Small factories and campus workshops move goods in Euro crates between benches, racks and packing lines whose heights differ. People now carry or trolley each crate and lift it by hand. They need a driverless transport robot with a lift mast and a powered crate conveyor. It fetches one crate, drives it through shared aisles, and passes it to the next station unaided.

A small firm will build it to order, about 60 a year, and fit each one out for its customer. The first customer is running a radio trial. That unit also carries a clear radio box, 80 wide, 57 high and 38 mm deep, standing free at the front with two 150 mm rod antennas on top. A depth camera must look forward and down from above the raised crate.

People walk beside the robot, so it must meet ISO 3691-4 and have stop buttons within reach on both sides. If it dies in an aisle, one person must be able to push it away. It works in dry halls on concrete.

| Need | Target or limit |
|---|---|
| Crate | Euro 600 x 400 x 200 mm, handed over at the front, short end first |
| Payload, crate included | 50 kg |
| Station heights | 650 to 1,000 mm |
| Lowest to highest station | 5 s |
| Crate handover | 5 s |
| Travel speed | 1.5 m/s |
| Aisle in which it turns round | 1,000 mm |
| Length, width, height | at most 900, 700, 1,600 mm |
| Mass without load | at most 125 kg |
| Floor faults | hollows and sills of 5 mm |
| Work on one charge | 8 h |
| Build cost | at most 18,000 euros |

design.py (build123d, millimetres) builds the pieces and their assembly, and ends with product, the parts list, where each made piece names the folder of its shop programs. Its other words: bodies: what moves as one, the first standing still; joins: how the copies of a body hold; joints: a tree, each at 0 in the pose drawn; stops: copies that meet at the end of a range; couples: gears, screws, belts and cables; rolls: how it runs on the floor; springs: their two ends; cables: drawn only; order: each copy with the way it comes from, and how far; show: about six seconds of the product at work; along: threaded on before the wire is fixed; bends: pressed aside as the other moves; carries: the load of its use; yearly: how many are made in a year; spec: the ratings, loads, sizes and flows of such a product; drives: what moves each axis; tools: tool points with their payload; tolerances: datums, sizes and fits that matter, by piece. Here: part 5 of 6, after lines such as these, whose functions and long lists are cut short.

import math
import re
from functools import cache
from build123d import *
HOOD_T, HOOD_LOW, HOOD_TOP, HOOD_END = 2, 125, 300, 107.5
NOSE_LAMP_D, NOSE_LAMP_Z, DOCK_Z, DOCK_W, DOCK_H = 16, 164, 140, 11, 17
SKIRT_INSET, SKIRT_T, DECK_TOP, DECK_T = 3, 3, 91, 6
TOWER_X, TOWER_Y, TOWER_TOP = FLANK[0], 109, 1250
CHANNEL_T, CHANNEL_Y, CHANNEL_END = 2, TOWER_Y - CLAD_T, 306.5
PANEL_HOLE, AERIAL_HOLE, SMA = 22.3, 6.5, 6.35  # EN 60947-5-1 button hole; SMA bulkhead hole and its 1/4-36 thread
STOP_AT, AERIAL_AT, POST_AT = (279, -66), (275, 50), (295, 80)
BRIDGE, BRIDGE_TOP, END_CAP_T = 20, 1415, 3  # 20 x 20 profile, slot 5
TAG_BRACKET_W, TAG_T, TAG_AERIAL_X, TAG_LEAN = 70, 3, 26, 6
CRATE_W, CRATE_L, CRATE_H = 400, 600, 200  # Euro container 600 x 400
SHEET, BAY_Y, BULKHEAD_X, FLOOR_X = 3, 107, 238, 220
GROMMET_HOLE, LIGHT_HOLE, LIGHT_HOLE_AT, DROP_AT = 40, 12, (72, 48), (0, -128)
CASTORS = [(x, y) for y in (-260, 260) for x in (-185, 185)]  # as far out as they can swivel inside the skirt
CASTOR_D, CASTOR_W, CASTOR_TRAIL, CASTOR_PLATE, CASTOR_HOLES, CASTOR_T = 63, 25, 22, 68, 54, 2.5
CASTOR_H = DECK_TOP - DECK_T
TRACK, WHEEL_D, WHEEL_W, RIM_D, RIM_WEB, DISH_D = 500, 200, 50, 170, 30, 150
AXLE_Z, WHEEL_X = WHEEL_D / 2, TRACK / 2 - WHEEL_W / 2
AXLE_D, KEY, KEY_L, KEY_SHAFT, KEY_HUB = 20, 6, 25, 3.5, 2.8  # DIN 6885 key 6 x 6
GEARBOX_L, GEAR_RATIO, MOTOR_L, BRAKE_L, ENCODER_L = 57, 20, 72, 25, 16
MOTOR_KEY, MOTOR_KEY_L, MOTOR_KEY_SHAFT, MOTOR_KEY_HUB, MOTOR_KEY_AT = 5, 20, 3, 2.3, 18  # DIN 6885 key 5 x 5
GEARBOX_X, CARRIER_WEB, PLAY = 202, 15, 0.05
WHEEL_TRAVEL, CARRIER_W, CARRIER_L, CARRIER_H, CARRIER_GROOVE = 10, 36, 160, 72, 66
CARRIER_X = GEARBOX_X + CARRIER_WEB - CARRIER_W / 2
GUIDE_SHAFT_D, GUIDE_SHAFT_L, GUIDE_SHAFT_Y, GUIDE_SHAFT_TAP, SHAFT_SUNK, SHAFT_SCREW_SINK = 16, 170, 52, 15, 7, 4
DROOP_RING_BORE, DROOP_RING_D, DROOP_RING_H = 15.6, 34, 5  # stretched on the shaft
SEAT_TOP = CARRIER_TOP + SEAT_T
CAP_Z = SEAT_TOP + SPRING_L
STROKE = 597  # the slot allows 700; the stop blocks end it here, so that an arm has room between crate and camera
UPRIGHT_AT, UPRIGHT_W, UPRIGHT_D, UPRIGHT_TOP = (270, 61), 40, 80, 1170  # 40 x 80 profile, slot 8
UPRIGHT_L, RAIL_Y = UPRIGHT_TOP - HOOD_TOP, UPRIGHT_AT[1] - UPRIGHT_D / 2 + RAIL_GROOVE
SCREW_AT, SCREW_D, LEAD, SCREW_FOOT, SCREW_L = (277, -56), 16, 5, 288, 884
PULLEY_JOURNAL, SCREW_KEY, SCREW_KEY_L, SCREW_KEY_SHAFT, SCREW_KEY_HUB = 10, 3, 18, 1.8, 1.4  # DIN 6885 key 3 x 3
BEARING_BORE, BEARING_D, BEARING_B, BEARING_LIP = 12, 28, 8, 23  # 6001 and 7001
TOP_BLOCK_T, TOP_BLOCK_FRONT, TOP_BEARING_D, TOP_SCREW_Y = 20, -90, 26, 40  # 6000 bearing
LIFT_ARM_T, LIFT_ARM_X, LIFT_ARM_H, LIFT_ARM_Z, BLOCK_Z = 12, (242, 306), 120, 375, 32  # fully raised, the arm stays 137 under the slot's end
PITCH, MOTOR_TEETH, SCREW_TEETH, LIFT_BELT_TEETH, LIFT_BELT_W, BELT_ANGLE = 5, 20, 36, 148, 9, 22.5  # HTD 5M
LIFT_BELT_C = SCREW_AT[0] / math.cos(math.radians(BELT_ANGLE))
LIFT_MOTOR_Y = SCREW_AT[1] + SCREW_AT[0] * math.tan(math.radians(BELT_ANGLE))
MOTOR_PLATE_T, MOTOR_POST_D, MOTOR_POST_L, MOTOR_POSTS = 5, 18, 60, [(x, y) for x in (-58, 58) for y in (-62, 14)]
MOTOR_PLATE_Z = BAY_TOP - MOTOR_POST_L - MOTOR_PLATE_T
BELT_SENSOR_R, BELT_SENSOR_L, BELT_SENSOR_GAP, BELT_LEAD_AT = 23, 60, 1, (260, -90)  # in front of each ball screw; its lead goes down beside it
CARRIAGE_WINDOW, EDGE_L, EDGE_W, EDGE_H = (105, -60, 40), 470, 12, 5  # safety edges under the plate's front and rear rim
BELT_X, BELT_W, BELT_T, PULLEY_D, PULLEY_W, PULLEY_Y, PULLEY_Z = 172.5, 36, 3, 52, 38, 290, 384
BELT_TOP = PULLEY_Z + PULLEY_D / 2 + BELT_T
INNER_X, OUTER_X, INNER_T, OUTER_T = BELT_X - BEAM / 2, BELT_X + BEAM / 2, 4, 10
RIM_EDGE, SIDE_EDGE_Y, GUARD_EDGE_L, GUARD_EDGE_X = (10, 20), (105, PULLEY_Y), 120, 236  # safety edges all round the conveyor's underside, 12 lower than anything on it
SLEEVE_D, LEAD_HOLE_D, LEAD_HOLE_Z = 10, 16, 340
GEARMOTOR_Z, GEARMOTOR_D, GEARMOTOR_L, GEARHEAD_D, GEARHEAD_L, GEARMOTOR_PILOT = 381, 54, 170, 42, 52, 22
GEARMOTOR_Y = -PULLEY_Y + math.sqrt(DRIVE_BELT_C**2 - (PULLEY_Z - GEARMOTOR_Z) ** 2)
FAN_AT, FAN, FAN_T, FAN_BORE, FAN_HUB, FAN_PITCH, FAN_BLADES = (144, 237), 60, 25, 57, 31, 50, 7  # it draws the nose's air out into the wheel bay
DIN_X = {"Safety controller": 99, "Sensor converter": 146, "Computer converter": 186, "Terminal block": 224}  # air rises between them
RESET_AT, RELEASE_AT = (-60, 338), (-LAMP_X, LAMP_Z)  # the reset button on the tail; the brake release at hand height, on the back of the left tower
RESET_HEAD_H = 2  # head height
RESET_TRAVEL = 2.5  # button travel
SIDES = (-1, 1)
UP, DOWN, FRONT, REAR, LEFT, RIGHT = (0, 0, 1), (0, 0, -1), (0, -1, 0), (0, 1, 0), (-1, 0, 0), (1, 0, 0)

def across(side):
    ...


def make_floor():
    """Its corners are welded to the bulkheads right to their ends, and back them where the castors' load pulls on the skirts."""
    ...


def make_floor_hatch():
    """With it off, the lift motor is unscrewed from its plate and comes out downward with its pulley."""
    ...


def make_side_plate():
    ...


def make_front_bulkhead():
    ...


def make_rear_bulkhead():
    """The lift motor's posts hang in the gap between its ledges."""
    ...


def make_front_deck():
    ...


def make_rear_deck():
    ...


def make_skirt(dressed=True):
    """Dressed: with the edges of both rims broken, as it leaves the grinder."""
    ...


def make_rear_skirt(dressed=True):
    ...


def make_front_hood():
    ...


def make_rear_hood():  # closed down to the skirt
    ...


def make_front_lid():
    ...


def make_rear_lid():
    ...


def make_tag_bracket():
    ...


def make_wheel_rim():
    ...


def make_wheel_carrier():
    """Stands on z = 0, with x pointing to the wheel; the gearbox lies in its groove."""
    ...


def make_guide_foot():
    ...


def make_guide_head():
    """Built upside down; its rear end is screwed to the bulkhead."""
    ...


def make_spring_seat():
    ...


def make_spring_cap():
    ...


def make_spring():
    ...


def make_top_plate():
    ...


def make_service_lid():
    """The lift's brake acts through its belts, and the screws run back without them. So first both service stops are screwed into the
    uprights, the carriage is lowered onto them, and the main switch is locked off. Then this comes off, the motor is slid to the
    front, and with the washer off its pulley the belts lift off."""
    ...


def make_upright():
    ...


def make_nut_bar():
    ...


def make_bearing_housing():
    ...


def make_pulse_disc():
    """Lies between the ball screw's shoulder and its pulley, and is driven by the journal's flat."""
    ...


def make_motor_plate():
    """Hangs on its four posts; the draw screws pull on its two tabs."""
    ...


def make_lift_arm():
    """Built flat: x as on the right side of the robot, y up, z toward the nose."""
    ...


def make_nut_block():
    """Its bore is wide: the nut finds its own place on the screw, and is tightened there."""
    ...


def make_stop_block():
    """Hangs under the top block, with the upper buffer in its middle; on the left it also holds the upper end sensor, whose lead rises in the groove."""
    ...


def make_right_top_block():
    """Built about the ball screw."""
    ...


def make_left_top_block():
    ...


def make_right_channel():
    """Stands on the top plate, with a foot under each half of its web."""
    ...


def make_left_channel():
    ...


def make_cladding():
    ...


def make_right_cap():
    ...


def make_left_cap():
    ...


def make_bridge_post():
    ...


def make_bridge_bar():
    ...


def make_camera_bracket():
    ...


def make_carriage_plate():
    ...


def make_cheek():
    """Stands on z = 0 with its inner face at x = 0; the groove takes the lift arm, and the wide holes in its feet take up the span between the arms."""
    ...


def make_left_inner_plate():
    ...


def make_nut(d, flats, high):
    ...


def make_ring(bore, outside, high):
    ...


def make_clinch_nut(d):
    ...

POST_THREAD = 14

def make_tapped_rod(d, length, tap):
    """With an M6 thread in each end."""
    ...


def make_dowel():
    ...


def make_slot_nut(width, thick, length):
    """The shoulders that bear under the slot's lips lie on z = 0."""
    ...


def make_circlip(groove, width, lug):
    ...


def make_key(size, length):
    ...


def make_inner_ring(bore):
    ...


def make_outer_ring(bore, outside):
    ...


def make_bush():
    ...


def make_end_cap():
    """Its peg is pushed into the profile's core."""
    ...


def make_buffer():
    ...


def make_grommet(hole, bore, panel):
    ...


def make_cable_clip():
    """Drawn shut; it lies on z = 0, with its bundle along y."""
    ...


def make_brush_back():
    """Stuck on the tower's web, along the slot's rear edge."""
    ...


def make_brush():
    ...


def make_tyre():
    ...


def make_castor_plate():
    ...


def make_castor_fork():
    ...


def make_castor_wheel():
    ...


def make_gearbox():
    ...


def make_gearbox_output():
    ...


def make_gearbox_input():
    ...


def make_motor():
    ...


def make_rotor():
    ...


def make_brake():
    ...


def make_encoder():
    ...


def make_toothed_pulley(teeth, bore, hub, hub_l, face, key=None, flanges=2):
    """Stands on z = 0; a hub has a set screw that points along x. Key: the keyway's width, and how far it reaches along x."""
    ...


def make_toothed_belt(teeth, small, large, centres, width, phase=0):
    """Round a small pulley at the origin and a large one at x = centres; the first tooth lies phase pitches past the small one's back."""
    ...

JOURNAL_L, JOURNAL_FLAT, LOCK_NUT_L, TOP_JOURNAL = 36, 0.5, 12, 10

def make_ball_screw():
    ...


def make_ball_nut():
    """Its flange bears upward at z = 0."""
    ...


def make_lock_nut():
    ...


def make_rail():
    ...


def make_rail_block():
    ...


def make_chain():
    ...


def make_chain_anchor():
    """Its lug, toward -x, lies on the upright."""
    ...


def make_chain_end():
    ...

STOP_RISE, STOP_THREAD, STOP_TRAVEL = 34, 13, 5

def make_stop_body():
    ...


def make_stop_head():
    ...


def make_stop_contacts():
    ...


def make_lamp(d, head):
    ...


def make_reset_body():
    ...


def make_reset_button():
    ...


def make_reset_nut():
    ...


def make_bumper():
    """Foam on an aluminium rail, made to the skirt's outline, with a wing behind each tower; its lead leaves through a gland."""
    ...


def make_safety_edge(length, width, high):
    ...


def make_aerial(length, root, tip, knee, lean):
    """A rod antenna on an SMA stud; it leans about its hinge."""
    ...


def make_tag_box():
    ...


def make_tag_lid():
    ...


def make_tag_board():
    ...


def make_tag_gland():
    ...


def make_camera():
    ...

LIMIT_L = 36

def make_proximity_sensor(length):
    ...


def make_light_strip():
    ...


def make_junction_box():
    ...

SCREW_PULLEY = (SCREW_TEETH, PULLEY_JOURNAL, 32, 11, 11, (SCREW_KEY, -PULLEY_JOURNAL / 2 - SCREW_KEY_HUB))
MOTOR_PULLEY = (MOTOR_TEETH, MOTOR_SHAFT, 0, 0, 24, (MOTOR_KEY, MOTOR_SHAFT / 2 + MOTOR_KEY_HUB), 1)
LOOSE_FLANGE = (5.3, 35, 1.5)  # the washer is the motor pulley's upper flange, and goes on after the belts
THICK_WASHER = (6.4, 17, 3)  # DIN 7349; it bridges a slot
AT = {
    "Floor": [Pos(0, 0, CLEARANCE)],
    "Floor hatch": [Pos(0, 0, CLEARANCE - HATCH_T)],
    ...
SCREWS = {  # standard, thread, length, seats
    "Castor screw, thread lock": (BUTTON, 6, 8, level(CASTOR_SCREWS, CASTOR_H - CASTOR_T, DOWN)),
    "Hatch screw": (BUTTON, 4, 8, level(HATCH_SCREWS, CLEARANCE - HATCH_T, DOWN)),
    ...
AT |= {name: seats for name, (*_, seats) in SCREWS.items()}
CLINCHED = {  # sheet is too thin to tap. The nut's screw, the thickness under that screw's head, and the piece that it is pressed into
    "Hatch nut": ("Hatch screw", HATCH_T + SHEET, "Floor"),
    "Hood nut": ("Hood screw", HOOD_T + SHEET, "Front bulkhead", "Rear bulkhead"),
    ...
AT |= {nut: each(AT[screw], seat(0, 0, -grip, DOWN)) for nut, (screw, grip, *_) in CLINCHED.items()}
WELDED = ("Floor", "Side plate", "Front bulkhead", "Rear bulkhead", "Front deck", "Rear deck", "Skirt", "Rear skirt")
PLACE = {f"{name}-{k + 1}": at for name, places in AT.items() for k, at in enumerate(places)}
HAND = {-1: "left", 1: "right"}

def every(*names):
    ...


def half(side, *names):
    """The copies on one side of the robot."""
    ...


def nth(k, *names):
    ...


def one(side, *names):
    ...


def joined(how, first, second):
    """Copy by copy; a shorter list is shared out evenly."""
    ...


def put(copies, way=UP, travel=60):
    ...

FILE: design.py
def axially(copies, travel=40, sense=1):
    """One step for each direction that the copies' own axes point in."""
    ways = {}
    for copy in copies:
        ways.setdefault(tuple(round(sense * c, 6) for c in Plane(PLACE[copy]).z_dir), []).append(copy)
    return [put(some, way, travel) for way, some in ways.items()]


def driven(copies):
    return [step for name in dict.fromkeys(c.rpartition("-")[0] for c in copies) for step in axially([c for c in copies if c.rpartition("-")[0] == name], SCREWS[name][2] + 2)]


def group(name, steps, way=UP, travel=60):
    return [{"group": name, "steps": steps}, put([f"@{name}"], way, travel)]


def nuts_in(piece):
    return [nut for nut, host, _ in CLINCH_JOINS if host == f"{piece}-1"]


def with_nuts(piece):
    return [first(every(piece)), *axially(nuts_in(piece), 10)]


def first(copies):
    return {"put": copies}


def wound(copies):
    return {"put": copies, "in_place": "wound"}


CLINCH_JOINS = [
    *[[copy, every(*hosts)[k * len(hosts) // len(AT[nut])], "press"] for nut, (_, _, *hosts) in CLINCHED.items() for k, copy in enumerate(every(nut))],
    *[[nut, "Front bulkhead-1" if PLACE[nut].position.Y < 0 else "Rear bulkhead-1", "press"] for nut in every("Ledge nut")],
]

# ================================================================ order of assembly
MOTOR_PARTS, GEARBOX_PARTS = ("Motor stator", "Motor rotor", "Motor key", "Motor brake", "Motor encoder"), ("Gearbox", "Gearbox output", "Gearbox input")


def rings(k, place):
    return nth(k, f"{place} bearing inner ring", f"{place} bearing outer ring")


def chassis_steps():
    return [
        *with_nuts("Floor"), put(every("Side plate")),
        *group("front wall", with_nuts("Front bulkhead"), FRONT),
        *group("rear wall", with_nuts("Rear bulkhead"), REAR),
        put(every("Front deck"), FRONT), put(every("Rear deck"), REAR), put(every("Skirt"), FRONT, 300), put(every("Rear skirt"), REAR, 300),
        *axially(every("Large grommet", "Deck grommet") + every("Small grommet")[:2] + every("Small grommet")[3:], 15),
        *driven(every("Side clip screw")), *axially(every("Side clip"), 20), *axially(every("Side clip nut"), 20),
    ]


def drive_steps(s):
    out, inside, side = across(s), across(-s), HAND[s]
    return [
        *group(f"{side} drive", [
            first(one(s, "Wheel carrier")), put(half(s, "Linear bushing"), UP, 80), put(one(s, "Spring seat")), *driven(half(s, "Seat screw, thread lock")),
            put(one(s, *GEARBOX_PARTS), inside), *driven(half(s, "Gearbox screw, thread lock")),
            put(one(s, *MOTOR_PARTS), inside), *driven(half(s, "Wheel motor screw")),
            *group(f"{side} shafts", [first(one(s, "Guide foot")), put(half(s, "Guide shaft"), UP, 15), *driven(half(s, "Shaft foot screw, thread lock")),
                                      put(half(s, "Droop buffer"), UP, GUIDE_SHAFT_L)], DOWN, GUIDE_SHAFT_L),
            put(one(s, "Spring")), *group(f"{side} spring cap", [first(one(s, "Spring cap")), put(one(s, "Bump buffer"), DOWN, 15)], UP, 80),
            *group(f"{side} guide head", [first(one(s, "Guide head")), *driven(one(s, "Preload screw")), put(one(s, "Preload nut"), DOWN, 20)]),
            *driven(half(s, "Shaft head screw, thread lock")),
            put(one(s, "Wheel key"), UP, 10), *group(f"{side} wheel", [first(one(s, "Wheel rim")), put(one(s, "Tyre"), out)], out),
            put(one(s, "Wheel washer"), out, 25), *driven(one(s, "Wheel screw, thread lock")),
        ], out, 240),
        *driven(half(s, "Guide foot screw, thread lock", "Guide head screw, thread lock")),
    ]


def underside_steps():
    return [
        put(every("Floor light"), DOWN), put(every("Bumper"), REAR, 300), *driven(every("Bumper screw, thread lock")), put(nth(2, "Docking sensor")), *driven(every("Tail sensor screw")),
        *[put(nth(k + 1, "Castor plate", "Castor fork", "Castor wheel"), DOWN) for k in range(len(CASTORS))], *driven(every("Castor screw, thread lock")),
        put(every("Shelf post")), *driven(every("Shelf post screw")),
    ]


def nose_steps():
    return [
        put(every("Motor controller", "Brake release relay", "Router"), FRONT), *driven(every("Wall unit screw")),
        put(every("Fan frame", "Fan rotor"), FRONT), *driven(every("Fan screw, thread lock")),
        *group("shelf", [*with_nuts("Shelf"), put(every("Board standoff"), DOWN, 15), put(nth(3, "Small grommet"), UP, 10),
                         put(nth(1, "Docking sensor")), *driven(every("Docking sensor screw"))], FRONT, 280),
        *driven(every("Shelf screw")),
        *group("scanner", [first(every("Laser scanner", "Scanner window")), *group("scanner bracket", with_nuts("Scanner bracket")), *driven(every("Scanner screw"))], UP, 100),
        *driven(every("Scanner bracket screw")),
        put(every("Computer", "Gyro", "Light board")), *driven(every("Shelf unit screw", "Board screw")),
        put(every("DIN rail")), *driven(every("DIN rail screw")), *[put(every(name), RIGHT, 160) for name in DIN_X],
    ]


def tail_steps():
    return [
        *group("tail", [
            *with_nuts("Tail bracket"), put(every("Charge block"), REAR), *driven(every("Charge block screw")),
            put(every("Charge contact"), REAR), put(every("Charge lug"), FRONT), *driven(every("Charge contact screw"))]),
        *driven(every("Tail bracket screw")), put(every("Main switch"), FRONT), *driven(every("Main switch screw")), put(every("Main switch nut"), FRONT, 10),
        put(every("Contactor", "Fuse holder", "Power splitter", "Precharge unit", "Release battery")), *driven(every("Power unit screw")),
        *group("battery", [first(every("Battery tray")), put(every("Cell liner"), UP, 160), put(every("Battery cell"), UP, 160), put(every("Cell separator"), UP, 160),
                           put(every("Busbar", "Battery lug")), *driven(every("Pole screw"))]),
        *group("battery cover", [*with_nuts("Battery cover"), *axially(every("End pad"), 20, -1), put(every("Cell pad"), DOWN), put(every("Battery grommet"), UP, 10), put(every("Cell monitor")), *driven(every("Cell monitor screw"))], UP, 170),
        *driven(every("Battery case screw")),
    ]


def column_steps(s):
    side, k = HAND[s], (s + 3) // 2
    sensor = [put(nth(2, "End sensor"), DOWN, 30), put(nth(2, "End sensor nut"), DOWN, 20)] if s < 0 else []
    return [
        *group(f"{side} upright", [
            first(one(s, "Upright")), put(one(s, "Nut bar"), UP, UPRIGHT_L), put(half(s, "Channel nut", "Anchor nut"), UP, UPRIGHT_L),
            put(half(s, "Upright dowel")[:2], DOWN, 15), put(half(s, "Upright dowel")[2:], UP, 15),
            put(one(s, "Rail"), FRONT), *driven(half(s, "Rail screw")), put(half(s, "Rail block"), DOWN, 170),
            put(one(s, "Lift arm"), FRONT), *driven(half(s, "Lift arm screw"))]),
        *driven(half(s, "Upright screw")),
        *group(f"{side} ball screw", [first(one(s, "Ball screw", "Ball nut")), put(one(s, "Nut block"), UP, SCREW_L), *driven(half(s, "Ball nut screw"))], UP, 130),
        *driven(half(s, "Nut block screw")),
        put(one(s, "Energy chain", "Chain anchor", "Chain end"), across(s), 30), *driven(half(s, "Anchor screw", "Chain end screw, thread lock")),
        put(rings(2 * k - 1, "Foot"), DOWN, 70), put(rings(2 * k, "Foot"), DOWN, 70), put(one(s, "Bearing housing"), DOWN, 70), *driven(half(s, "Housing screw")),
        put(one(s, "Lock nut"), DOWN), put(one(s, "Pulse disc"), DOWN), put(one(s, "Screw key"), LEFT, 10), put(one(s, "Screw pulley"), DOWN), *driven(one(s, "Screw pulley set screw, thread lock")),
        put(rings(k, "Top"), UP, 20), put(one(s, "Top circlip"), UP, 10),
        *group(f"{side} top block", [first(every(f"{side.title()} top block")), put(one(s, "Bridge post")), *driven(one(s, "Post screw")),
                                     put(one(s, "Stop block"), DOWN, 20), *driven(half(s, "Stop block screw")), put(one(s, "Upper buffer"), DOWN, 15), *sensor], UP, 230),
        *driven(half(s, "Top block screw")),
    ]


def mast_steps():
    return [
        *group("mast", [
            first(every("Top plate")), put(every("Lower buffer"), UP, 15), put(every("End sensor")[::2], UP, 30), put(every("End sensor nut")[::2], UP, 20),
            put(every("Top clip"), DOWN, 20), *driven(every("Top clip screw, thread lock")),
            put(every("Belt sensor"), UP, 50), put(every("Belt sensor nut"), UP, 20), *column_steps(-1), *column_steps(1),
            *group("lift motor", [
                first(nth(3, *MOTOR_PARTS)), put(every("Motor plate")), *driven(every("Lift motor screw")), put(every("Motor post")), *driven(every("Motor plate screw")),
                put(every("Motor pulley"))], DOWN),
            put(every("Motor post washer"), UP, 10), *driven(every("Motor post screw")), wound(nth(1, "Lift belt")), wound(nth(2, "Lift belt")),
            put(every("Motor pulley washer"), UP, 60), *driven(every("Motor pulley screw, thread lock")),
        ], UP, 220),
        *driven(every("Top plate screw")), put(every("Draw washer"), REAR, 10), *driven(every("Draw screw")),
        put(every("Service lid"), UP, 10), *driven(every("Service lid screw")), put(every("Floor hatch"), DOWN, 20), *driven(every("Hatch screw")),
    ]


def tower_steps(s):
    side = HAND[s]
    button = [put(every("Release button body", "Release button"), REAR, 45), put(every("Release button nut"), FRONT, 38)] if s < 0 else []
    return [
        *group(f"{side} channel", with_nuts(f"{side.title()} channel"), UP, BRIDGE_TOP), *driven(half(s, "Channel top screw", "Channel screw", "Channel foot screw, thread lock")),
        put(one(s, "Brush back", "Slot brush"), across(-s), 20), put(one(s, "Lamp"), FRONT, 20), put(one(s, "Lamp nut"), REAR, 14), *button,
        *group(f"{side} cap", [*with_nuts(f"{side.title()} cap"), put(one(s, "Emergency stop body", "Emergency stop head")),
                               put(one(s, "Emergency stop nut"), DOWN), put(one(s, "Emergency stop contacts"), DOWN), put(one(s, "Tower antenna")), put(one(s, "Antenna nut"), DOWN, 10)], UP, 200),
        put(one(s, "Cladding"), across(s), 70),
    ]


def shaft_end_steps(s):
    """The bearing is pressed on up to the drive pulley's collar, while the shaft's other end is still bare and stands on the anvil."""
    return [put(one(s, "Drive pulley"), across(s), 90), *driven(one(s, "Drive pulley set screw, thread lock")), put(rings((s + 3) // 2, "Shaft"), across(s))]


def belt_steps(s):
    """One side of the conveyor, from its inner plate out."""
    out, inside, side, k = across(s), across(-s), HAND[s], (s + 3) // 2
    return [
        put(one(s, "Lead grommet"), out, 10),
        *group(f"{side} beam", [first(one(s, "Beam")), put(half(s, "Beam sleeve"), RIGHT, 40), put(one(s, "Slide strip")), *driven(half(s, "Slide screw, thread lock"))], out),
        *group(f"{side} idler", [first(one(s, "Idler pulley")), put(rings(2 * k - 1, "Idler"), inside, 15), put(one(s, "Idler axle"), out), put(rings(2 * k, "Idler"), out, 25),
                                 put(nth(2 * k - 1, "Idler shim"), inside, 12), put(nth(2 * k, "Idler shim"), out, 12), *driven(half(s, "Idler jack screw, thread lock"))], out),
        put(one(s, "Conveyor belt"), out), put(every(f"{side.title()} outer plate") + one(s, "Idler plate"), out),
        *group(f"{side} guide", [first(every(f"{side.title()} guide")), put(every("Crate sensor" if s > 0 else "Reflector"), out), *driven(half(s, "Crate sensor screw"))], out),
        *driven(half(s, "Beam bolt")), *axially(half(s, "Beam nut"), 15),
    ]


def carriage_steps():
    return [
        *[put(one(s, "Cheek"), across(-s), 20) for s in SIDES], *driven(every("Cheek screw")),
        put(every("Carriage plate"), REAR, 220), *driven(every("Cheek foot screw")), put(nth(1, "Safety edge"), FRONT, 20), put(nth(2, "Safety edge"), REAR, 20),
        *group("conveyor", [
            first(every("Right inner plate")), put(every("Cross bar"), LEFT), *driven(half(1, "Cross bar screw, thread lock")),
            *group("cross shaft", [first(every("Cross shaft")), *shaft_end_steps(1)], RIGHT, 460), *belt_steps(1),
            put(every("Left inner plate"), LEFT, 100), *driven(half(-1, "Cross bar screw, thread lock")), *shaft_end_steps(-1), *belt_steps(-1),
            {"group": "gear motor", "steps": [first(every("Gear motor", "Gear motor shaft")), put(every("Gear motor plate"), RIGHT), *driven(every("Gear motor screw, thread lock"))]},
            {"put": ["@gear motor"], "path": [[-105, 0, 0], [0, 0, 100]]},  # down between the belts, then through the inner plate
            *group("belt drive", [first(nth(1, "Toothed pulley")), put(nth(2, "Toothed pulley"), RIGHT), wound(every("Drive belt"))], RIGHT),
            *driven(every("Toothed pulley set screw, thread lock")),
            *group("yoke", [first(every("Bearing yoke")), put(rings(1, "Yoke"), LEFT, 45)], RIGHT), *driven(every("Take-up screw")),
            put(every("Belt guard"), RIGHT), *driven(every("Guard screw, thread lock")),
            put(every("Side edge", "End edge", "Guard edge"), DOWN, 30), put(every("Service stop"), REAR, 30), *driven(every("Service stop screw")),
        ], UP, 170),
        *driven(every("Conveyor foot screw, thread lock")), put(every("Junction box")), *driven(every("Junction box screw")),
    ]


def closing_steps():
    return [
        *driven(every("Cap screw", "Cladding screw", "Ear screw")),
        *group("front hood", [
            first(every("Front hood")), *group("front lid", with_nuts("Front lid")), put(every("Lid grommet"), UP, 10),
            put(every("Nose lamp"), FRONT, 20), put(every("Nose lamp nut"), REAR, 20),
            *group("radio", [first(every("Tag bracket")), put(every("Radio box", "Radio box lid", "Radio module", "Radio box gland"), FRONT), *driven(every("Radio box screw")),
                             put(every("Thick antenna", "Thin antenna"), UP, 15)]),
            *driven(every("Tag bracket screw")),
        ], FRONT, 290),
        *group("rear hood", [first(every("Rear hood")), put(every("Rear lid")), put(every("Reset button body", "Reset button")), put(every("Reset button nut"), DOWN)], REAR, 290),
        *driven(every("Hood screw", "Nose screw", "Tail screw")),
        *group("bridge", [
            first(every("Bridge bar")), put(every("Bridge nut"), RIGHT, 340), *axially(every("Bridge end cap"), 15),
            *group("camera", [first(every("Camera")), put(every("Camera bracket")), *driven(every("Camera screw"))]),
            *driven(every("Camera bracket screw"))]),
        *driven(every("Bridge screw")), put(every("Crate"), UP, 100),
    ]


# ================================================================ what moves
BELT_FEED = math.radians(PULLEY_D / 2 + BELT_T)  # mm a degree of the cross shaft
CARRIAGE = ("Rail block", "Lift arm", "Lift arm screw", "Nut block", "Nut block screw", "Ball nut", "Ball nut screw", "Carriage plate", "Safety edge", "Cheek", "Cheek screw", "Cheek foot screw",
            "Junction box", "Junction box screw", "Left inner plate", "Right inner plate", "Left outer plate", "Right outer plate", "Conveyor foot screw, thread lock", "Beam", "Beam bolt", "Beam nut",
            "Beam sleeve", "Lead grommet", "Chain end", "Chain end screw, thread lock", "Slide strip", "Slide screw, thread lock", "Left guide", "Right guide", "Shaft bearing outer ring",
            "Idler axle", "Idler bearing inner ring", "Idler shim", "Idler jack screw, thread lock", "Conveyor belt", "Gear motor", "Gear motor plate", "Gear motor screw, thread lock",
            "Idler plate", "Cross bar", "Cross bar screw, thread lock", "Service stop", "Service stop screw", "Side edge", "End edge", "Guard edge", "Bearing yoke", "Yoke bearing outer ring",
            "Take-up screw", "Drive belt", "Belt guard", "Guard screw, thread lock", "Crate sensor", "Reflector", "Crate sensor screw")
# The belts run round; each is listed with the body that carries its pulleys
BODIES = {
    "frame": every(*WELDED),
    "carriage": every(*CARRIAGE),
    "reset button": every("Reset button"),
    "release button": every("Release button"),
    "lift rotor": nth(3, "Motor rotor", "Motor key") + every("Motor pulley", "Motor pulley washer", "Motor pulley screw, thread lock"),
    "cross shaft": every("Cross shaft", "Drive pulley", "Drive pulley set screw, thread lock", "Shaft bearing inner ring") + nth(2, "Toothed pulley", "Toothed pulley set screw, thread lock"),
    "conveyor motor": nth(1, "Gear motor shaft", "Toothed pulley", "Toothed pulley set screw, thread lock", "Yoke bearing inner ring"),
    "fan": every("Fan rotor"),
    "crate": every("Crate"),
}


def hinge(name, on, moves, at, axis, **more):
    return {"name": name, "type": "hinge", "on": on, "moves": moves, "at": list(at), "axis": list(axis), **more}


def slide(name, on, moves, at, axis, travel, start=0, **more):
    return {"name": name, "type": "slide", "on": on, "moves": moves, "at": list(at), "axis": list(axis), "range": [start, travel], **more}


JOINTS = [
    slide("lift", "frame", "carriage", (UPRIGHT_AT[0], RAIL_Y, LIFT_ARM_Z), UP, STROKE),
    hinge("lift rotor", "frame", "lift rotor", (0, LIFT_MOTOR_Y, MOTOR_PLATE_Z), UP),
    hinge("conveyor", "carriage", "cross shaft", (0, -PULLEY_Y, PULLEY_Z), RIGHT),
    hinge("conveyor motor", "carriage", "conveyor motor", (OUTER_X, GEARMOTOR_Y, GEARMOTOR_Z), RIGHT),
    slide("reset button", "frame", "reset button", (*RESET_AT, HOOD_TOP + RESET_HEAD_H), DOWN, RESET_TRAVEL),
    slide("release button", "frame", "release button", (RELEASE_AT[0], CHANNEL_Y + RESET_HEAD_H, RELEASE_AT[1]), FRONT, RESET_TRAVEL),
    hinge("fan", "frame", "fan", (FAN_AT[0], -BAY_Y, FAN_AT[1]), FRONT),
    slide("crate", "carriage", "crate", (0, 0, BELT_TOP), FRONT, CRATE_L + 20, comes_out=True, lifts_off=True, after={"lift": 170}),
]
STOPS = [{"joint": "lift", "at": 0, "between": nth(2, "Lift arm", "Lower buffer")}, {"joint": "lift", "at": STROKE, "between": nth(2, "Nut block", "Upper buffer")}]
STOPS.append({"joint": "crate", "at": 0, "between": every("Crate", "Right guide")})

COUPLES = [
    {"follows": "lift rotor", "drive": "left screw", "between": nth(1, "Motor pulley", "Screw pulley"), "belt": "Lift belt-1", "ratio": SCREW_TEETH / MOTOR_TEETH},
    {"follows": "left screw", "drive": "lift", "ratio": -360 / LEAD, "between": nth(1, "Ball screw", "Ball nut"), "unit": True},
    {"follows": "right screw", "drive": "lift rotor", "between": ["Screw pulley-2", "Motor pulley-1"], "belt": "Lift belt-2", "ratio": MOTOR_TEETH / SCREW_TEETH},
    {"follows": "conveyor motor", "drive": "conveyor", "between": every("Toothed pulley"), "belt": "Drive belt-1"},
]
# Wheels: 0.64 N m through 20:1 at 90% is 11.5 N m, at up to 150 rpm. Lift: 0.64 N m through 1.8:1 and a lead of 5 at 85% is 1,230 N,
# of which 1,000 are rated, at 2,160 rpm of the motor. Conveyor: the gear motor's 6 N m, less its belt's loss, is 190 N at 0.2 m/s;
# its toothed belt pulls with 290 N, and 420 at peak.
SPRINGS, DRIVES, WHEELS = [], [], []
for s, side in HAND.items():
    BODIES |= {
        f"{side} carrier": half(s, "Wheel carrier", "Linear bushing", "Spring seat", "Seat screw, thread lock", "Gearbox", "Gearbox screw, thread lock", "Wheel motor screw") + one(s, "Motor stator", "Motor brake", "Motor encoder"),
        f"{side} wheel": one(s, "Gearbox output", "Wheel key", "Wheel rim", "Tyre", "Wheel washer", "Wheel screw, thread lock"),
        f"{side} rotor": one(s, "Motor rotor", "Motor key", "Gearbox input"),
        f"{side} screw": half(s, "Ball screw", "Foot bearing inner ring", "Lock nut", "Pulse disc", "Screw key", "Screw pulley", "Screw pulley set screw, thread lock", "Top bearing inner ring", "Top circlip"),
        f"{side} idler": half(s, "Idler pulley", "Idler bearing outer ring"),
        f"{side} stop button": one(s, "Emergency stop head"),
    }
    JOINTS += [
        slide(f"{side} suspension", "frame", f"{side} carrier", (s * CARRIER_X, 0, AXLE_Z), UP, WHEEL_TRAVEL, -WHEEL_TRAVEL),
        hinge(f"{side} wheel", f"{side} carrier", f"{side} wheel", (s * TRACK / 2, 0, AXLE_Z), RIGHT),
        hinge(f"{side} rotor", f"{side} carrier", f"{side} rotor", (s * (GEARBOX_X - GEARBOX_L), 0, AXLE_Z), RIGHT),
        hinge(f"{side} screw", "frame", f"{side} screw", (s * SCREW_AT[0], SCREW_AT[1], SCREW_FOOT), UP),
        hinge(f"{side} idler", "carriage", f"{side} idler", (s * BELT_X, PULLEY_Y, PULLEY_Z), RIGHT),
        slide(f"{side} stop button", "frame", f"{side} stop button", (s * STOP_AT[0], STOP_AT[1], TOWER_TOP + STOP_RISE), DOWN, STOP_TRAVEL),
    ]
    STOPS += [{"joint": f"{side} suspension", "at": WHEEL_TRAVEL, "between": one(s, "Spring seat", "Bump buffer")},
              {"joint": f"{side} suspension", "at": -WHEEL_TRAVEL, "between": one(s, "Wheel carrier") + half(s, "Droop buffer")[:1]}]
    COUPLES += [
        {"follows": f"{side} rotor", "drive": f"{side} wheel", "ratio": GEAR_RATIO, "between": one(s, "Gearbox input", "Gearbox output"), "unit": True},
        {"follows": f"{side} idler", "drive": "conveyor", "between": one(s, "Idler pulley", "Drive pulley"), "belt": one(s, "Conveyor belt")[0]},
    ]
    SPRINGS.append({"copy": one(s, "Spring")[0], "from": [f"{side} carrier", [s * CARRIER_X, 0, SEAT_TOP]], "to": ["frame", [s * CARRIER_X, 0, CAP_Z]]})
    DRIVES.append({"joint": f"{side} wheel", "by": one(s, "Motor stator", "Motor rotor"), "rated": 11.5, "peak": 30, "speed": 860, "brake": True})
    WHEELS.append([f"{side} wheel", *one(s, "Tyre")])
for k, (x, y) in enumerate(CASTORS, 1):
    BODIES |= {f"castor fork {k}": nth(k, "Castor fork"), f"castor wheel {k}": nth(k, "Castor wheel")}
    JOINTS += [hinge(f"castor swivel {k}", "frame", f"castor fork {k}", (x, y, CASTOR_H), UP),
               hinge(f"castor wheel {k}", f"castor fork {k}", f"castor wheel {k}", (x, y + CASTOR_TRAIL, CASTOR_D / 2), RIGHT)]
    WHEELS.append([f"castor wheel {k}", *nth(k, "Castor wheel")])
DRIVES += [
    {"joint": "lift", "by": nth(3, "Motor stator", "Motor rotor"), "rated": 1000, "peak": 2500, "speed": 100, "brake": True},
    {"joint": "conveyor", "by": every("Gear motor", "Gear motor shaft"), "rated": 5.5, "peak": 8, "speed": 400, "brake": True},
]

JOINS = [
    *[j for a, b in (("Floor", "Side plate"), ("Floor", "Front bulkhead"), ("Floor", "Rear bulkhead"), ("Side plate", "Front bulkhead"), ("Side plate", "Rear bulkhead"),
                     ("Front deck", "Front bulkhead"), ("Rear deck", "Rear bulkhead"), ("Front hood", "Front lid"), ("Rear hood", "Rear lid")) for j in joined("weld", a, b)],
    *[[f"{skirt}-1", f"{end} {piece}-1", "weld"] for skirt, end in (("Skirt", "Front"), ("Rear skirt", "Rear")) for piece in ("deck", "bulkhead")],
    *CLINCH_JOINS,
    # The bearing rings are drawn at their seats' size; on the shafts' js5 seats they are a light press
    *[j for a, b in (("Board standoff", "Shelf"), ("Upright dowel", "Upright"), ("Bridge end cap", "Bridge bar"),
                     ("Foot bearing inner ring", "Ball screw"), ("Top bearing inner ring", "Ball screw"), ("Shaft bearing inner ring", "Cross shaft"), ("Idler bearing outer ring", "Idler pulley"),
                     ("Yoke bearing outer ring", "Bearing yoke")) for j in joined("press", a, b)],
    *[[light, "Skirt-1" if PLACE[light].position.Y < 0 else "Rear skirt-1", "glue"] for light in every("Floor light")],
    *joined("glue", "Safety edge", "Carriage plate"), *joined("glue", "Tyre", "Wheel rim"), *joined("glue", "Cell pad", "Battery cover"), *joined("glue", "End pad", "Battery cover"),
    *[[edge, plate, "glue"] for s, side in HAND.items() for edge, plate in zip(half(s, "Side edge"), every(f"{side.title()} outer plate") + one(s, "Idler plate"))],
    *joined("glue", "End edge", "Cross bar"), *joined("glue", "Guard edge", "Belt guard"),
    *[[*one(s, "Brush back"), copy, "glue"] for s, side in HAND.items() for copy in (f"{side.title()} channel-1", *one(s, "Slot brush"))],  # the bristles come bonded in their back
    *[j for name in DIN_X for j in joined("clamp", name, "DIN rail")],
]


# ================================================================ harness
# Each tower's cables run as one bundle in four clips: under the lift belt, up behind it, and along the top plate. None passes through a belt's loop.
RED, BLUE, ORANGE, YELLOW, GREEN, VIOLET, GREY, JET = (f"{colour} rubber" for colour in ("red", "blue", "orange", "yellow", "green", "#7040a0", "grey", "black"))


def cable(d, finish, start, way, moving=None):
    """Each word of the way gives the next corner by the coordinates that change; past the bar it rides on the moving body. Bends have a radius of 3 d, or the word's R."""
    fixed, _, carried = way.partition("|")
    corners, bodies, radii = [Vector(start)], ["frame" if fixed else moving], []
    for body, words in (("frame", fixed), (moving, carried)):
        for word in words.split():
            *at, radius = (dict(zip("XYZR", (*corners[-1], 3 * d))) | {letter: float(to) for letter, to in re.findall(r"([XYZR])([-.\d]+)", word)}).values()
            corners.append(Vector(*at))
            bodies.append(body)
            radii.append(radius)
    legs = [(b - a).normalized() for a, b in zip(corners, corners[1:])]
    points = [(bodies[0], corners[0], legs[0])]
    for body, corner, radius, u, v in zip(bodies[1:], corners[1:], radii, legs, legs[1:]):
        reach = radius * math.tan(math.radians(u.get_angle(v)) / 2)
        points += [(body, corner - u * reach, u), (body, corner + v * reach, v)]
    points.append((bodies[-1], corners[-1], legs[-1]))
    points = [p for p, q in zip(points, points[1:]) if (p[1] - q[1]).length > 0.1] + points[-1:]
    return {"d": d, "finish": finish, "through": [[body, list(at), list(along)] for body, at, along in points]}


CABLES = [
    cable(7, ORANGE, (-212, -139, 248), "Y-180 X-80 Y-96 X-32 Z168 X-87 | Y0 Z142", "left carrier"),  # left wheel motor and brake
    cable(7, ORANGE, (212, -139, 248), "Y-172 X80 Y-96 X32 Z168 X87 | Y0 Z142", "right carrier"),  # right wheel motor and brake
    cable(7, ORANGE, (-140, -139, 248), "Y-168 Z176 X-72 Y-44 X0Z162 Y16.7"),  # lift motor and brake
    cable(6, ORANGE, (216, -252, 179), "Z238 Y-190 X62 Y-74 X98 Z192 Y59 Z279 X270 Z1212 X298Y28 Z1157 Y92.5 | Z350R45 Y2.5R45 Z450 X217 Z342 X110 X70Y66 X35", "carriage"),  # right energy chain: drive rail and 24 V logic for the conveyor
    cable(6, VIOLET, (84, -216, 234), "Z256 X-62 Y-74 X-98 Z192 Y59 Z279 X-270 Z1212 X-298Y28 Z1157 Y92.5 | Z350R45 Y2.5R45 Z450 X-217 Z342 X-110 X-70Y66 X-35", "carriage"),  # left energy chain: the safety edges, and the conveyor's CAN and safe torque off
    cable(7, RED, (96.25, 170.5, 240), "Z280 X165Y157 Z121"),  # battery plus to the fuse
    cable(7, RED, (165, 193, 121), "Z236 Y296 X11 Y327"),  # fuse to the main switch
    cable(7, RED, (-11, 327, 236), "Y296 Z152 X201 Y196 Z127"),  # main switch to the splitter
    cable(7, BLUE, (-96.25, 170.5, 240), "Z288 X-40Y190 Z264"),  # battery minus to the cell monitor
    cable(7, BLUE, (55, 196, 260), "X223 Z127"),  # cell monitor to the splitter
    cable(7, RED, (201, 176, 127), "Z192 Y116 X-202 Y206 Z151"),  # splitter to the first contactor
    cable(7, RED, (-178, 206, 151), "Z176 Y152 Z151"),  # first contactor to the second
    cable(7, BLUE, (224, 156, 127), "Z176 X180 Y202 X120 Y116 X76 Y-164 X232 Z230 Y-252 Z179"),  # splitter minus to the terminals
    cable(7, RED, (-202, 152, 151), "Z182 Y196 X-134 Y132 X72 Y-174 X168 Z230 Y-218 X216 Z179"),  # second contactor to the drive terminals
    cable(4, RED, (202, 156, 127), "Z172 Y112 Z196 X72 Y-180 X240 Y-236 X216 Z179"),  # splitter tap to the logic terminals
    cable(6, RED, (12, 354, 176), "Y296 Z260 X76 Y236 X55"),  # charging plus
    cable(6, BLUE, (12, 354, 132), "Y304 X84 Z260 Y224 X55"),  # charging minus
    cable(3, GREY, (12, 354, 156), "Y304 X68 Z284 Y248 Z260 X55"),  # pilot contact
    cable(6, RED, (55, 210, 260), "X136 Z118.2 X159Y193"),  # charge port to the fuse
    cable(4, GREY, (-82.5, 269, 230), "Z280 X-40Y244 Z264"),  # cell taps and thermistors
    cable(3, RED, (-204, 256, 121), "Z148 X-228 Y152 X-207"),  # precharge unit, across the second contactor
    cable(3, RED, (-168, 256, 121), "Z148 X-144 Y152 X-173"),
    cable(6, JET, (232, -200, 157), "Z184 Y-162 Z148 X-204 Z184 Y-139"),  # left wheel controller supply
    cable(6, JET, (232, -214, 179), "Z222 Y-170 X-124 Z184 Y-139"),  # lift controller supply
    cable(6, JET, (216, -200, 157), "Z220 X166 Z184 Y-162 X212 Y-139"),  # right wheel controller supply
    cable(4, JET, (152, -248, 224), "Z240 X224 Y-154 Z184 Y-139"),  # 24 V logic supply, from controller to controller
    cable(4, JET, (188, -139, 184), "Y-152 Z160 X-108 Z184 Y-139"),
    cable(4, JET, (-144, -139, 184), "Y-152 X-188 Y-139"),
    cable(4, GREEN, (-204, -139, 216), "Y-152 Z192 X-76 Y-40 Z168 Y-4 | X-40 Z125", "left carrier"),  # left wheel encoder
    cable(4, GREEN, (204, -139, 216), "Y-152 Z192 X60 Y20 Z168 X84 Y-4 | X40 Z125", "right carrier"),  # right wheel encoder
    cable(4, GREEN, (-124, -139, 216), "Y-156 X-80 Z180 Y-40 Z116 X-4 Y33.7"),  # lift encoder
    cable(4, GREEN, (92, -216, 234), "Z264 X-72 Z196 Y4 Z168 | X-40 Z125", "left carrier"),  # left wheel encoder's second output, to the safety controller
    cable(4, GREEN, (100, -216, 234), "Z256 Y-136 X60 Y-20 X84 Z196 Y4 Z168 | X40 Z125", "right carrier"),  # right wheel encoder's second output, to the safety controller
    cable(4, GREEN, (116, -216, 234), "Z260 Y-148 X72 Y-32 X4 Z116 Y33.7"),  # lift encoder's second output, to the safety controller
    cable(3, GREY, (84, -228, 234), "Z254 X-80 Y-86 X-102 Y-66 Z196 Y55 Z275 X-244 Y24 Y-14Z264 X-264 Z275"),  # left lower end sensor, to the safety controller
    cable(3, GREY, (92, -228, 234), "Z256 X112 Y-124 X78 Y-66 X102 Z196 Y55 Z275 X244 Y24 Y-14Z264 X264 Z275"),  # right lower end sensor, to the safety controller
    cable(3, GREY, (-108, -139, 248), "Y-152 Z214 X-80 Y-114 Z190 Y-70 X-102 Y61 Z275R14 X-274 Z1238 X-260Y34 Z1199 Y-81 Z1019"),  # upper end sensor
    cable(3, GREY, (84, -240, 234), "Z262 X-56 Z242 Y-90 X-78 Z262 X-260 Z324 X-277Y-79 Z313"),  # left belt sensor, to the safety controller
    cable(3, GREY, (92, -240, 234), "Z262 Y-152 X68 Z242 Y-90 X92 Z262 X260 Z324 X277Y-79 Z313"),  # right belt sensor, to the safety controller
    cable(4, YELLOW, (84, -200, 212), "Z236 X-68 Y-68 Z186 X-98 Y65 Z279 X-270 Z1228 Y-56.2"),  # left stop button, two channels
    cable(4, YELLOW, (96, -200, 212), "Z244 X72 Y-96 Z210 X98 Z186 Y65 Z279 X270 Z1228 Y-56.2"),  # right stop button, two channels
    cable(3, YELLOW, (0, 358, 56), "Y312 Z164 X120 Y112 Z188 X80 Y-184 Z252 X124 Y-228 X100 Z234"),  # bumper, two channels
    cable(3, GREY, (-24, -152, 137.6), "Z156 X-78 Y-116 Z176 Y-66 Z156 X-106 Z188 Y63 Z271 X-278 Z1222 X-296 Y10 X-276 Z1196 Y-74 X-267Z1211Y-84 Y-92.5"),  # left tower lamp
    cable(3, GREY, (24, -152, 137.6), "Z156 X66 Y-112 Z182 Y-72 Z162 X106 Z188 Y63 Z271 X278 Z1222 X296 Y10 X276 Z1196 Y-74 X267Z1211Y-84 Y-92.5"),  # right tower lamp
    cable(3, JET, (-24, -139, 248), "Y-152 X-62 Y-98 Z212 X-106 Z192 Y59 Z271 X-278 Z1226 X-275Y50Z1236 Z1242"),  # left antenna
    cable(3, JET, (24, -139, 248), "Y-152 Z212 X78 Z192 Y-70 X106 Y59 Z271 X278 Z1226 X275Y50Z1236 Z1242"),  # right antenna
    cable(4, JET, (-80, -187.5, 164), "Y-118 X66 Z188 Y-68 Z162 X102 Z186 Y65 Z275 X274 Z1200 Y80Z1216 X288.8Z1236 Z1398.8 X90 X65Z1386.4 X42Y43.3 X18"),  # camera, in the slots of the bridge
    cable(4, YELLOW, (108, -200, 212), "Z232 Y-164 X-68 Z184 Y112 Z120 X-156 Y152 X-168"),  # contactor coils and mirror contacts
    cable(4, YELLOW, (-168, 152, 104), "X-156 Y206 X-168"),  # on to the other coil
    cable(3, YELLOW, (-184, 227.2, 104), "Y245"),  # on to the precharge relay
    cable(4, YELLOW, (-60, 338, 263), "Z228 Y296 X-196 Z136 Y227.2"),  # reset button, in series with the mirror contacts
    cable(4, RED, (55, 184, 260), "X150 Z220 Y276 X185 Z135"),  # cell monitor's auxiliary output to the release battery
    cable(4, RED, (185, 240, 135), "Z272 Y184 X76 Y126 Z186 Y-160 Z210 X112 Z178 Y-139"),  # release battery to the brake release relay
    cable(4, RED, (122, -139, 178), "Y-156 Z214 X-76 Z186 Y-72 X-102 Y65 Z275 X-274 Z1192 X-271.8Y72Z1204 Z1209.6"),  # relay to the brake release button
    cable(4, ORANGE, (132, -139, 178), "Y-156 Z224 X-196 Z248 Y-139"),  # relay to the left wheel brake's terminals
    cable(4, ORANGE, (154, -139, 178), "Y-156 Z248 X192 Y-139"),  # relay to the right wheel brake's terminals
    cable(3, YELLOW, (144, -139, 178), "Y-164 Z254 Y-252 X108 Z234"),  # relay's mirror contacts to the safety controller
    cable(4, VIOLET, (-55, 212, 260), "X-76 Y132 Z184 Y-40 Z240 Y-112 X-52 Z164 X-96 Y-187.5"),  # cell monitor to the computer, CAN
    cable(4, JET, (232, -272, 157), "Z218 X146 Z202"),  # sensor converter supply
    cable(4, JET, (216, -272, 157), "Z218 Y-296 X186 Y-272 Z202"),  # computer converter supply
    cable(4, JET, (140, -236, 224), "Z248 X108 Z234"),  # safety controller supply
    cable(4, JET, (178, -200, 202), "Z218 Y-176 Z164 X-26 Y-224 X-65"),  # computer supply
    cable(4, JET, (194, -200, 202), "Z218 Y-170 Z176 X24 Z208 Y-139"),  # router supply
    cable(4, JET, (138, -200, 202), "Z238 Y-224 X24 Z154 Y-192 Z137.6"),  # light board supply
    cable(3, JET, (154, -200, 202), "Z216 Y-160 Z236 X100 Y-122 X114"),  # fan supply
    cable(5, YELLOW, (42, -235, 200), "Y-216 Z232 Y-272 X84 Z212"),  # scanner supply and outputs
    cable(5, GREEN, (-42, -235, 200), "Y-160 Z168 X-8 Z208 Y-139"),  # scanner to the router, Ethernet
    cable(5, GREEN, (-24, -139, 208), "Y-208 Z164 X-65"),  # router to the computer, Ethernet
    cable(4, JET, (0, -356, 343), "Z232 X32 Y-228 X8 Z208 Y-139"),  # radio box, Ethernet with supply
    cable(3, JET, (95, -305, 151), "Z188 X56 Y-344 X-80 Z164 Y-292.5"),  # gyro, USB
    cable(3, GREY, (6, -348, 140), "X20 Z192 X-56 Y-308 X-96 Z164 Y-292.5"),  # docking sensor
    cable(3, GREY, (-60, 334, 104), "Y296 X-120 Y112 X-64 Z184 Y-176 Z152 X-24 Y-208 X-65"),  # tail docking sensor
    cable(3, GREY, (-65, -192, 152), "X-24 Z137.6"),  # computer to the light board, serial
    cable(3, GREY, (0, -192, 137.6), "Z216 X60 Y-344.5 Z164 X0 Y-354"),  # nose lamp
    cable(4, VIOLET, (-112, -187.5, 164), "Y-160 Z188 Y-272 Z240 X96 Z212"),  # computer to the safety controller, CAN
    cable(4, VIOLET, (116, -200, 212), "Z248 X220 Z216 Y-139"),  # CAN and safe torque off, from controller to controller
    cable(4, VIOLET, (188, -139, 216), "Y-156 Z156 X-108 Z216 Y-139"),
    cable(4, VIOLET, (-140, -139, 216), "Y-152 X-188 Y-139"),
    cable(4, GREY, (0, -152, 137.6), "Z152 Y-128 Z74 X-72Y-200 Y-346.6"),  # floor lights, from one to the next
    cable(4, GREY, (-88, -342, 74), "Y-320Z60 X88 Y-342Z74"),
    cable(4, GREY, (72, -346.6, 74), "Y-200 Y-140Z48 Y140 Y200Z74 Y346.6"),
    cable(4, GREY, (88, 342, 74), "Y320Z60 X-88 Y342Z74"),
    cable(6, ORANGE, (20, 45, 336), "| Y-150 X60 Y-215 Z354", "carriage"),  # conveyor motor: supply, CAN, safe torque off and its two sensor inputs
    cable(3, GREY, (35, 50, 337), "| X64 X100Y0 X207 Y-70 Y-95Z351 Y-325 Z404 X226Z424 Y-268", "carriage"),  # front crate sensor
    cable(3, GREY, (35, 56, 337), "| X67 X104Y5 X216 Y70 Y110Z366 Y252 Z417", "carriage"),  # rear crate sensor
    cable(3, YELLOW, (-20, 45, 330), "| Y-45 Z304.5 Y-88", "carriage"),  # front safety edge
    cable(3, YELLOW, (-35, 52, 330), "| X-75 Y25 Z304.5 Y88", "carriage"),  # rear safety edge
    cable(3, YELLOW, (-35, 50, 337), "| X-64 X-100Y0 X-197.5 Y-60 Y-90Z350 Y-105", "carriage"),  # to the edges round the conveyor's front half
    cable(3, YELLOW, (-35, 56, 337), "| X-67 X-104Y5 X-197.5 Y60 Y90Z350 Y105", "carriage"),  # and round its rear half
    cable(3, YELLOW, (-192.5, -280, 348), "| X-148.5", "carriage"),  # from edge to edge
    cable(3, YELLOW, (148.5, -280, 348), "| X192.5", "carriage"),
    cable(3, YELLOW, (202.5, -115, 346), "| X217 Y-295 X231", "carriage"),
    cable(3, YELLOW, (-192.5, 280, 348), "| X-148.5", "carriage"),
    cable(3, YELLOW, (148.5, 280, 348), "| X192.5", "carriage"),
    cable(3, YELLOW, (GUARD_EDGE_X, -184.5, 346), "| Y-99 X197.5 Y-60Z340 Y-1.8 X94 X60Y50Z343 X35", "carriage"),  # from the front half's last edge back to the junction box, and on to the front safety edge's resistor
    cable(3, YELLOW, (197.5, 105, 350), "| Y90 Y60Z340 Y6.8 X122 X82Y74 X35", "carriage"),  # and from the rear half's, on to the rear safety edge's
]

if __name__ == "__main__":
    assembly = Compound(children=[
        *[at * make_floor() for at in AT["Floor"]],  # Floor
        *[at * make_floor_hatch() for at in AT["Floor hatch"]],  # Floor hatch
        *[at * make_side_plate() for at in AT["Side plate"]],  # Side plate
        *[at * make_front_bulkhead() for at in AT["Front bulkhead"]],  # Front bulkhead
        *[at * make_rear_bulkhead() for at in AT["Rear bulkhead"]],  # Rear bulkhead
        *[at * make_front_deck() for at in AT["Front deck"]],  # Front deck
        *[at * make_rear_deck() for at in AT["Rear deck"]],  # Rear deck
        *[at * make_skirt() for at in AT["Skirt"]],  # Skirt
        *[at * make_rear_skirt() for at in AT["Rear skirt"]],  # Rear skirt
        *[at * make_bumper() for at in AT["Bumper"]],  # Bumper
        *[at * make_clinch_nut(6) for at in AT["Ledge nut"]],  # Ledge nut
        *[at * make_grommet(GROMMET_HOLE, 32, SHEET) for at in AT["Large grommet"]],  # Large grommet
        *[at * make_grommet(LIGHT_HOLE, 8, SHEET) for at in AT["Small grommet"]],  # Small grommet
        *[at * make_grommet(LIGHT_HOLE, 8, DECK_T) for at in AT["Deck grommet"]],  # Deck grommet
        *[at * make_cable_clip() for at in AT["Side clip"]],  # Side clip
        *[at * make_nut(5, 8, 6.2) for at in AT["Side clip nut"]],  # Side clip nut
        *[at * make_light_strip() for at in AT["Floor light"]],  # Floor light
        *[at * make_castor_plate() for at in AT["Castor plate"]],  # Castor plate
        *[at * make_castor_fork() for at in AT["Castor fork"]],  # Castor fork
        *[at * make_castor_wheel() for at in AT["Castor wheel"]],  # Castor wheel
        *[at * make_front_hood() for at in AT["Front hood"]],  # Front hood
        *[at * make_front_lid() for at in AT["Front lid"]],  # Front lid
        *[at * make_rear_hood() for at in AT["Rear hood"]],  # Rear hood
        *[at * make_rear_lid() for at in AT["Rear lid"]],  # Rear lid
        *[at * make_lamp(NOSE_LAMP_D, 19) for at in AT["Nose lamp"]],  # Nose lamp
        *[at * make_nut(NOSE_LAMP_D, 19, 2.5) for at in AT["Nose lamp nut"]],  # Nose lamp nut
        *[at * make_reset_body() for at in AT["Reset button body"]],  # Reset button body
        *[at * make_reset_button() for at in AT["Reset button"]],  # Reset button
        *[at * make_reset_nut() for at in AT["Reset button nut"]],  # Reset button nut
        *[at * make_reset_body() for at in AT["Release button body"]],  # Release button body
        *[at * make_reset_button() for at in AT["Release button"]],  # Release button
        *[at * make_reset_nut() for at in AT["Release button nut"]],  # Release button nut
        *[at * make_grommet(8, 5, HOOD_T) for at in AT["Lid grommet"]],  # Lid grommet
        *[at * make_tag_bracket() for at in AT["Tag bracket"]],  # Tag bracket
        *[at * make_tag_box() for at in AT["Radio box"]],  # Radio box
        *[at * make_tag_lid() for at in AT["Radio box lid"]],  # Radio box lid
        *[at * make_tag_board() for at in AT["Radio module"]],  # Radio module
        *[at * make_tag_gland() for at in AT["Radio box gland"]],  # Radio box gland
        *[at * make_aerial(150, 10, 9, 40, TAG_LEAN) for at in AT["Thick antenna"]],  # Thick antenna
        *[at * make_aerial(150, 9, 4, 45, TAG_LEAN) for at in AT["Thin antenna"]],  # Thin antenna
        *[at * make_wheel_carrier() for at in AT["Wheel carrier"]],  # Wheel carrier
        *[at * make_tapped_rod(GUIDE_SHAFT_D, GUIDE_SHAFT_L, GUIDE_SHAFT_TAP) for at in AT["Guide shaft"]],  # Guide shaft
        *[at * make_guide_foot() for at in AT["Guide foot"]],  # Guide foot
        *[at * make_guide_head() for at in AT["Guide head"]],  # Guide head
        *[at * make_bush() for at in AT["Linear bushing"]],  # Linear bushing
        *[at * make_spring_seat() for at in AT["Spring seat"]],  # Spring seat
        *[at * make_spring() for at in AT["Spring"]],  # Spring
        *[at * make_spring_cap() for at in AT["Spring cap"]],  # Spring cap
        *[at * make_nut(8, 13, 6.8) for at in AT["Preload nut"]],  # Preload nut
        *[at * make_ring(DROOP_RING_BORE, DROOP_RING_D, DROOP_RING_H) for at in AT["Droop buffer"]],  # Droop buffer
        *[at * make_buffer() for at in AT["Bump buffer"]],  # Bump buffer
        *[at * make_gearbox() for at in AT["Gearbox"]],  # Gearbox
        *[at * make_gearbox_output() for at in AT["Gearbox output"]],  # Gearbox output
        *[at * make_gearbox_input() for at in AT["Gearbox input"]],  # Gearbox input
        *[at * make_motor() for at in AT["Motor stator"]],  # Motor stator
        *[at * make_rotor() for at in AT["Motor rotor"]],  # Motor rotor
        *[at * make_key(MOTOR_KEY, MOTOR_KEY_L) for at in AT["Motor key"]],  # Motor key
        *[at * make_brake() for at in AT["Motor brake"]],  # Motor brake
        *[at * make_encoder() for at in AT["Motor encoder"]],  # Motor encoder
        *[at * make_key(KEY, KEY_L) for at in AT["Wheel key"]],  # Wheel key
        *[at * make_wheel_rim() for at in AT["Wheel rim"]],  # Wheel rim
        *[at * make_tyre() for at in AT["Tyre"]],  # Tyre
        *[at * make_ring(8.4, 30, 2) for at in AT["Wheel washer"]],  # Wheel washer
        *[at * make_top_plate() for at in AT["Top plate"]],  # Top plate
        *[at * make_service_lid() for at in AT["Service lid"]],  # Service lid
        *[at * make_cable_clip() for at in AT["Top clip"]],  # Top clip
        *[at * make_upright() for at in AT["Upright"]],  # Upright
        *[at * make_dowel() for at in AT["Upright dowel"]],  # Upright dowel
        *[at * make_nut_bar() for at in AT["Nut bar"]],  # Nut bar
        *[at * make_rail() for at in AT["Rail"]],  # Rail
        *[at * make_rail_block() for at in AT["Rail block"]],  # Rail block
        *[at * make_lift_arm() for at in AT["Lift arm"]],  # Lift arm
        *[at * make_chain() for at in AT["Energy chain"]],  # Energy chain
        *[at * make_chain_anchor() for at in AT["Chain anchor"]],  # Chain anchor
        *[at * make_chain_end() for at in AT["Chain end"]],  # Chain end
        *[at * make_slot_nut(13.5, 6.4, 22) for at in AT["Anchor nut"]],  # Anchor nut
        *[at * make_nut_block() for at in AT["Nut block"]],  # Nut block
        *[at * make_ball_nut() for at in AT["Ball nut"]],  # Ball nut
        *[at * make_ball_screw() for at in AT["Ball screw"]],  # Ball screw
        *[at * make_bearing_housing() for at in AT["Bearing housing"]],  # Bearing housing
        *[at * make_inner_ring(BEARING_BORE) for at in AT["Foot bearing inner ring"]],  # Foot bearing inner ring
        *[at * make_outer_ring(BEARING_BORE, BEARING_D) for at in AT["Foot bearing outer ring"]],  # Foot bearing outer ring
        *[at * make_lock_nut() for at in AT["Lock nut"]],  # Lock nut
        *[at * make_inner_ring(TOP_JOURNAL) for at in AT["Top bearing inner ring"]],  # Top bearing inner ring
        *[at * make_outer_ring(TOP_JOURNAL, TOP_BEARING_D) for at in AT["Top bearing outer ring"]],  # Top bearing outer ring
        *[at * make_circlip(9.6, 1.8, 3.3) for at in AT["Top circlip"]],  # Top circlip
        *[at * make_left_top_block() for at in AT["Left top block"]],  # Left top block
        *[at * make_right_top_block() for at in AT["Right top block"]],  # Right top block
        *[at * make_stop_block() for at in AT["Stop block"]],  # Stop block
        *[at * make_buffer() for at in AT["Lower buffer"]],  # Lower buffer
        *[at * make_buffer() for at in AT["Upper buffer"]],  # Upper buffer
        *[at * make_proximity_sensor(LIMIT_L) for at in AT["End sensor"]],  # End sensor
        *[at * make_nut(8, 13, 4) for at in AT["End sensor nut"]],  # End sensor nut
        *[at * make_pulse_disc() for at in AT["Pulse disc"]],  # Pulse disc
        *[at * make_key(SCREW_KEY, SCREW_KEY_L) for at in AT["Screw key"]],  # Screw key
        *[at * make_toothed_pulley(*SCREW_PULLEY) for at in AT["Screw pulley"]],  # Screw pulley
        *[at * make_toothed_pulley(*MOTOR_PULLEY) for at in AT["Motor pulley"]],  # Motor pulley
        *[at * make_ring(*LOOSE_FLANGE) for at in AT["Motor pulley washer"]],  # Motor pulley washer
        *[at * make_toothed_belt(LIFT_BELT_TEETH, MOTOR_TEETH, SCREW_TEETH, LIFT_BELT_C, LIFT_BELT_W, 0.75) for at in AT["Lift belt"]],  # Lift belt
        *[at * make_proximity_sensor(BELT_SENSOR_L) for at in AT["Belt sensor"]],  # Belt sensor
        *[at * make_nut(8, 13, 4) for at in AT["Belt sensor nut"]],  # Belt sensor nut
        *[at * make_motor_plate() for at in AT["Motor plate"]],  # Motor plate
        *[at * make_tapped_rod(MOTOR_POST_D, MOTOR_POST_L, POST_THREAD) for at in AT["Motor post"]],  # Motor post
        *[at * make_ring(*THICK_WASHER) for at in AT["Motor post washer"]],  # Motor post washer
        *[at * make_ring(*THICK_WASHER) for at in AT["Draw washer"]],  # Draw washer
        *[at * make_left_channel() for at in AT["Left channel"]],  # Left channel
        *[at * make_right_channel() for at in AT["Right channel"]],  # Right channel
        *[at * make_slot_nut(13.5, 6.4, 22) for at in AT["Channel nut"]],  # Channel nut
        *[at * make_left_cap() for at in AT["Left cap"]],  # Left cap
        *[at * make_right_cap() for at in AT["Right cap"]],  # Right cap
        *[at * make_cladding() for at in AT["Cladding"]],  # Cladding
        *[at * make_brush_back() for at in AT["Brush back"]],  # Brush back
        *[at * make_brush() for at in AT["Slot brush"]],  # Slot brush
        *[at * make_lamp(22, 26) for at in AT["Lamp"]],  # Lamp
        *[at * make_nut(22, 27, 3) for at in AT["Lamp nut"]],  # Lamp nut
        *[at * make_stop_body() for at in AT["Emergency stop body"]],  # Emergency stop body
        *[at * make_stop_head() for at in AT["Emergency stop head"]],  # Emergency stop head
        *[at * make_stop_contacts() for at in AT["Emergency stop contacts"]],  # Emergency stop contacts
        *[at * make_nut(22, 27, 3) for at in AT["Emergency stop nut"]],  # Emergency stop nut
        *[at * make_aerial(200, 9, 6, 30, 0) for at in AT["Tower antenna"]],  # Tower antenna
        *[at * make_nut(SMA, 7.9, 1.8) for at in AT["Antenna nut"]],  # Antenna nut
        *[at * make_bridge_post() for at in AT["Bridge post"]],  # Bridge post
        *[at * make_bridge_bar() for at in AT["Bridge bar"]],  # Bridge bar
        *[at * make_end_cap() for at in AT["Bridge end cap"]],  # Bridge end cap
        *[at * make_camera_bracket() for at in AT["Camera bracket"]],  # Camera bracket
        *[at * make_camera() for at in AT["Camera"]],  # Camera
        *[at * make_slot_nut(8, 3.7, 11.5) for at in AT["Bridge nut"]],  # Bridge nut
        *[at * make_carriage_plate() for at in AT["Carriage plate"]],  # Carriage plate
        *[at * make_safety_edge(EDGE_L, EDGE_W, EDGE_H) for at in AT["Safety edge"]],  # Safety edge
        *[at * make_cheek() for at in AT["Cheek"]],  # Cheek
        *[at * make_junction_box() for at in AT["Junction box"]],  # Junction box
        *[at * make_grommet(LEAD_HOLE_D, 12, INNER_T) for at in AT["Lead grommet"]],  # Lead grommet
        *[at * make_left_inner_plate() for at in AT["Left inner plate"]],  # Left inner plate
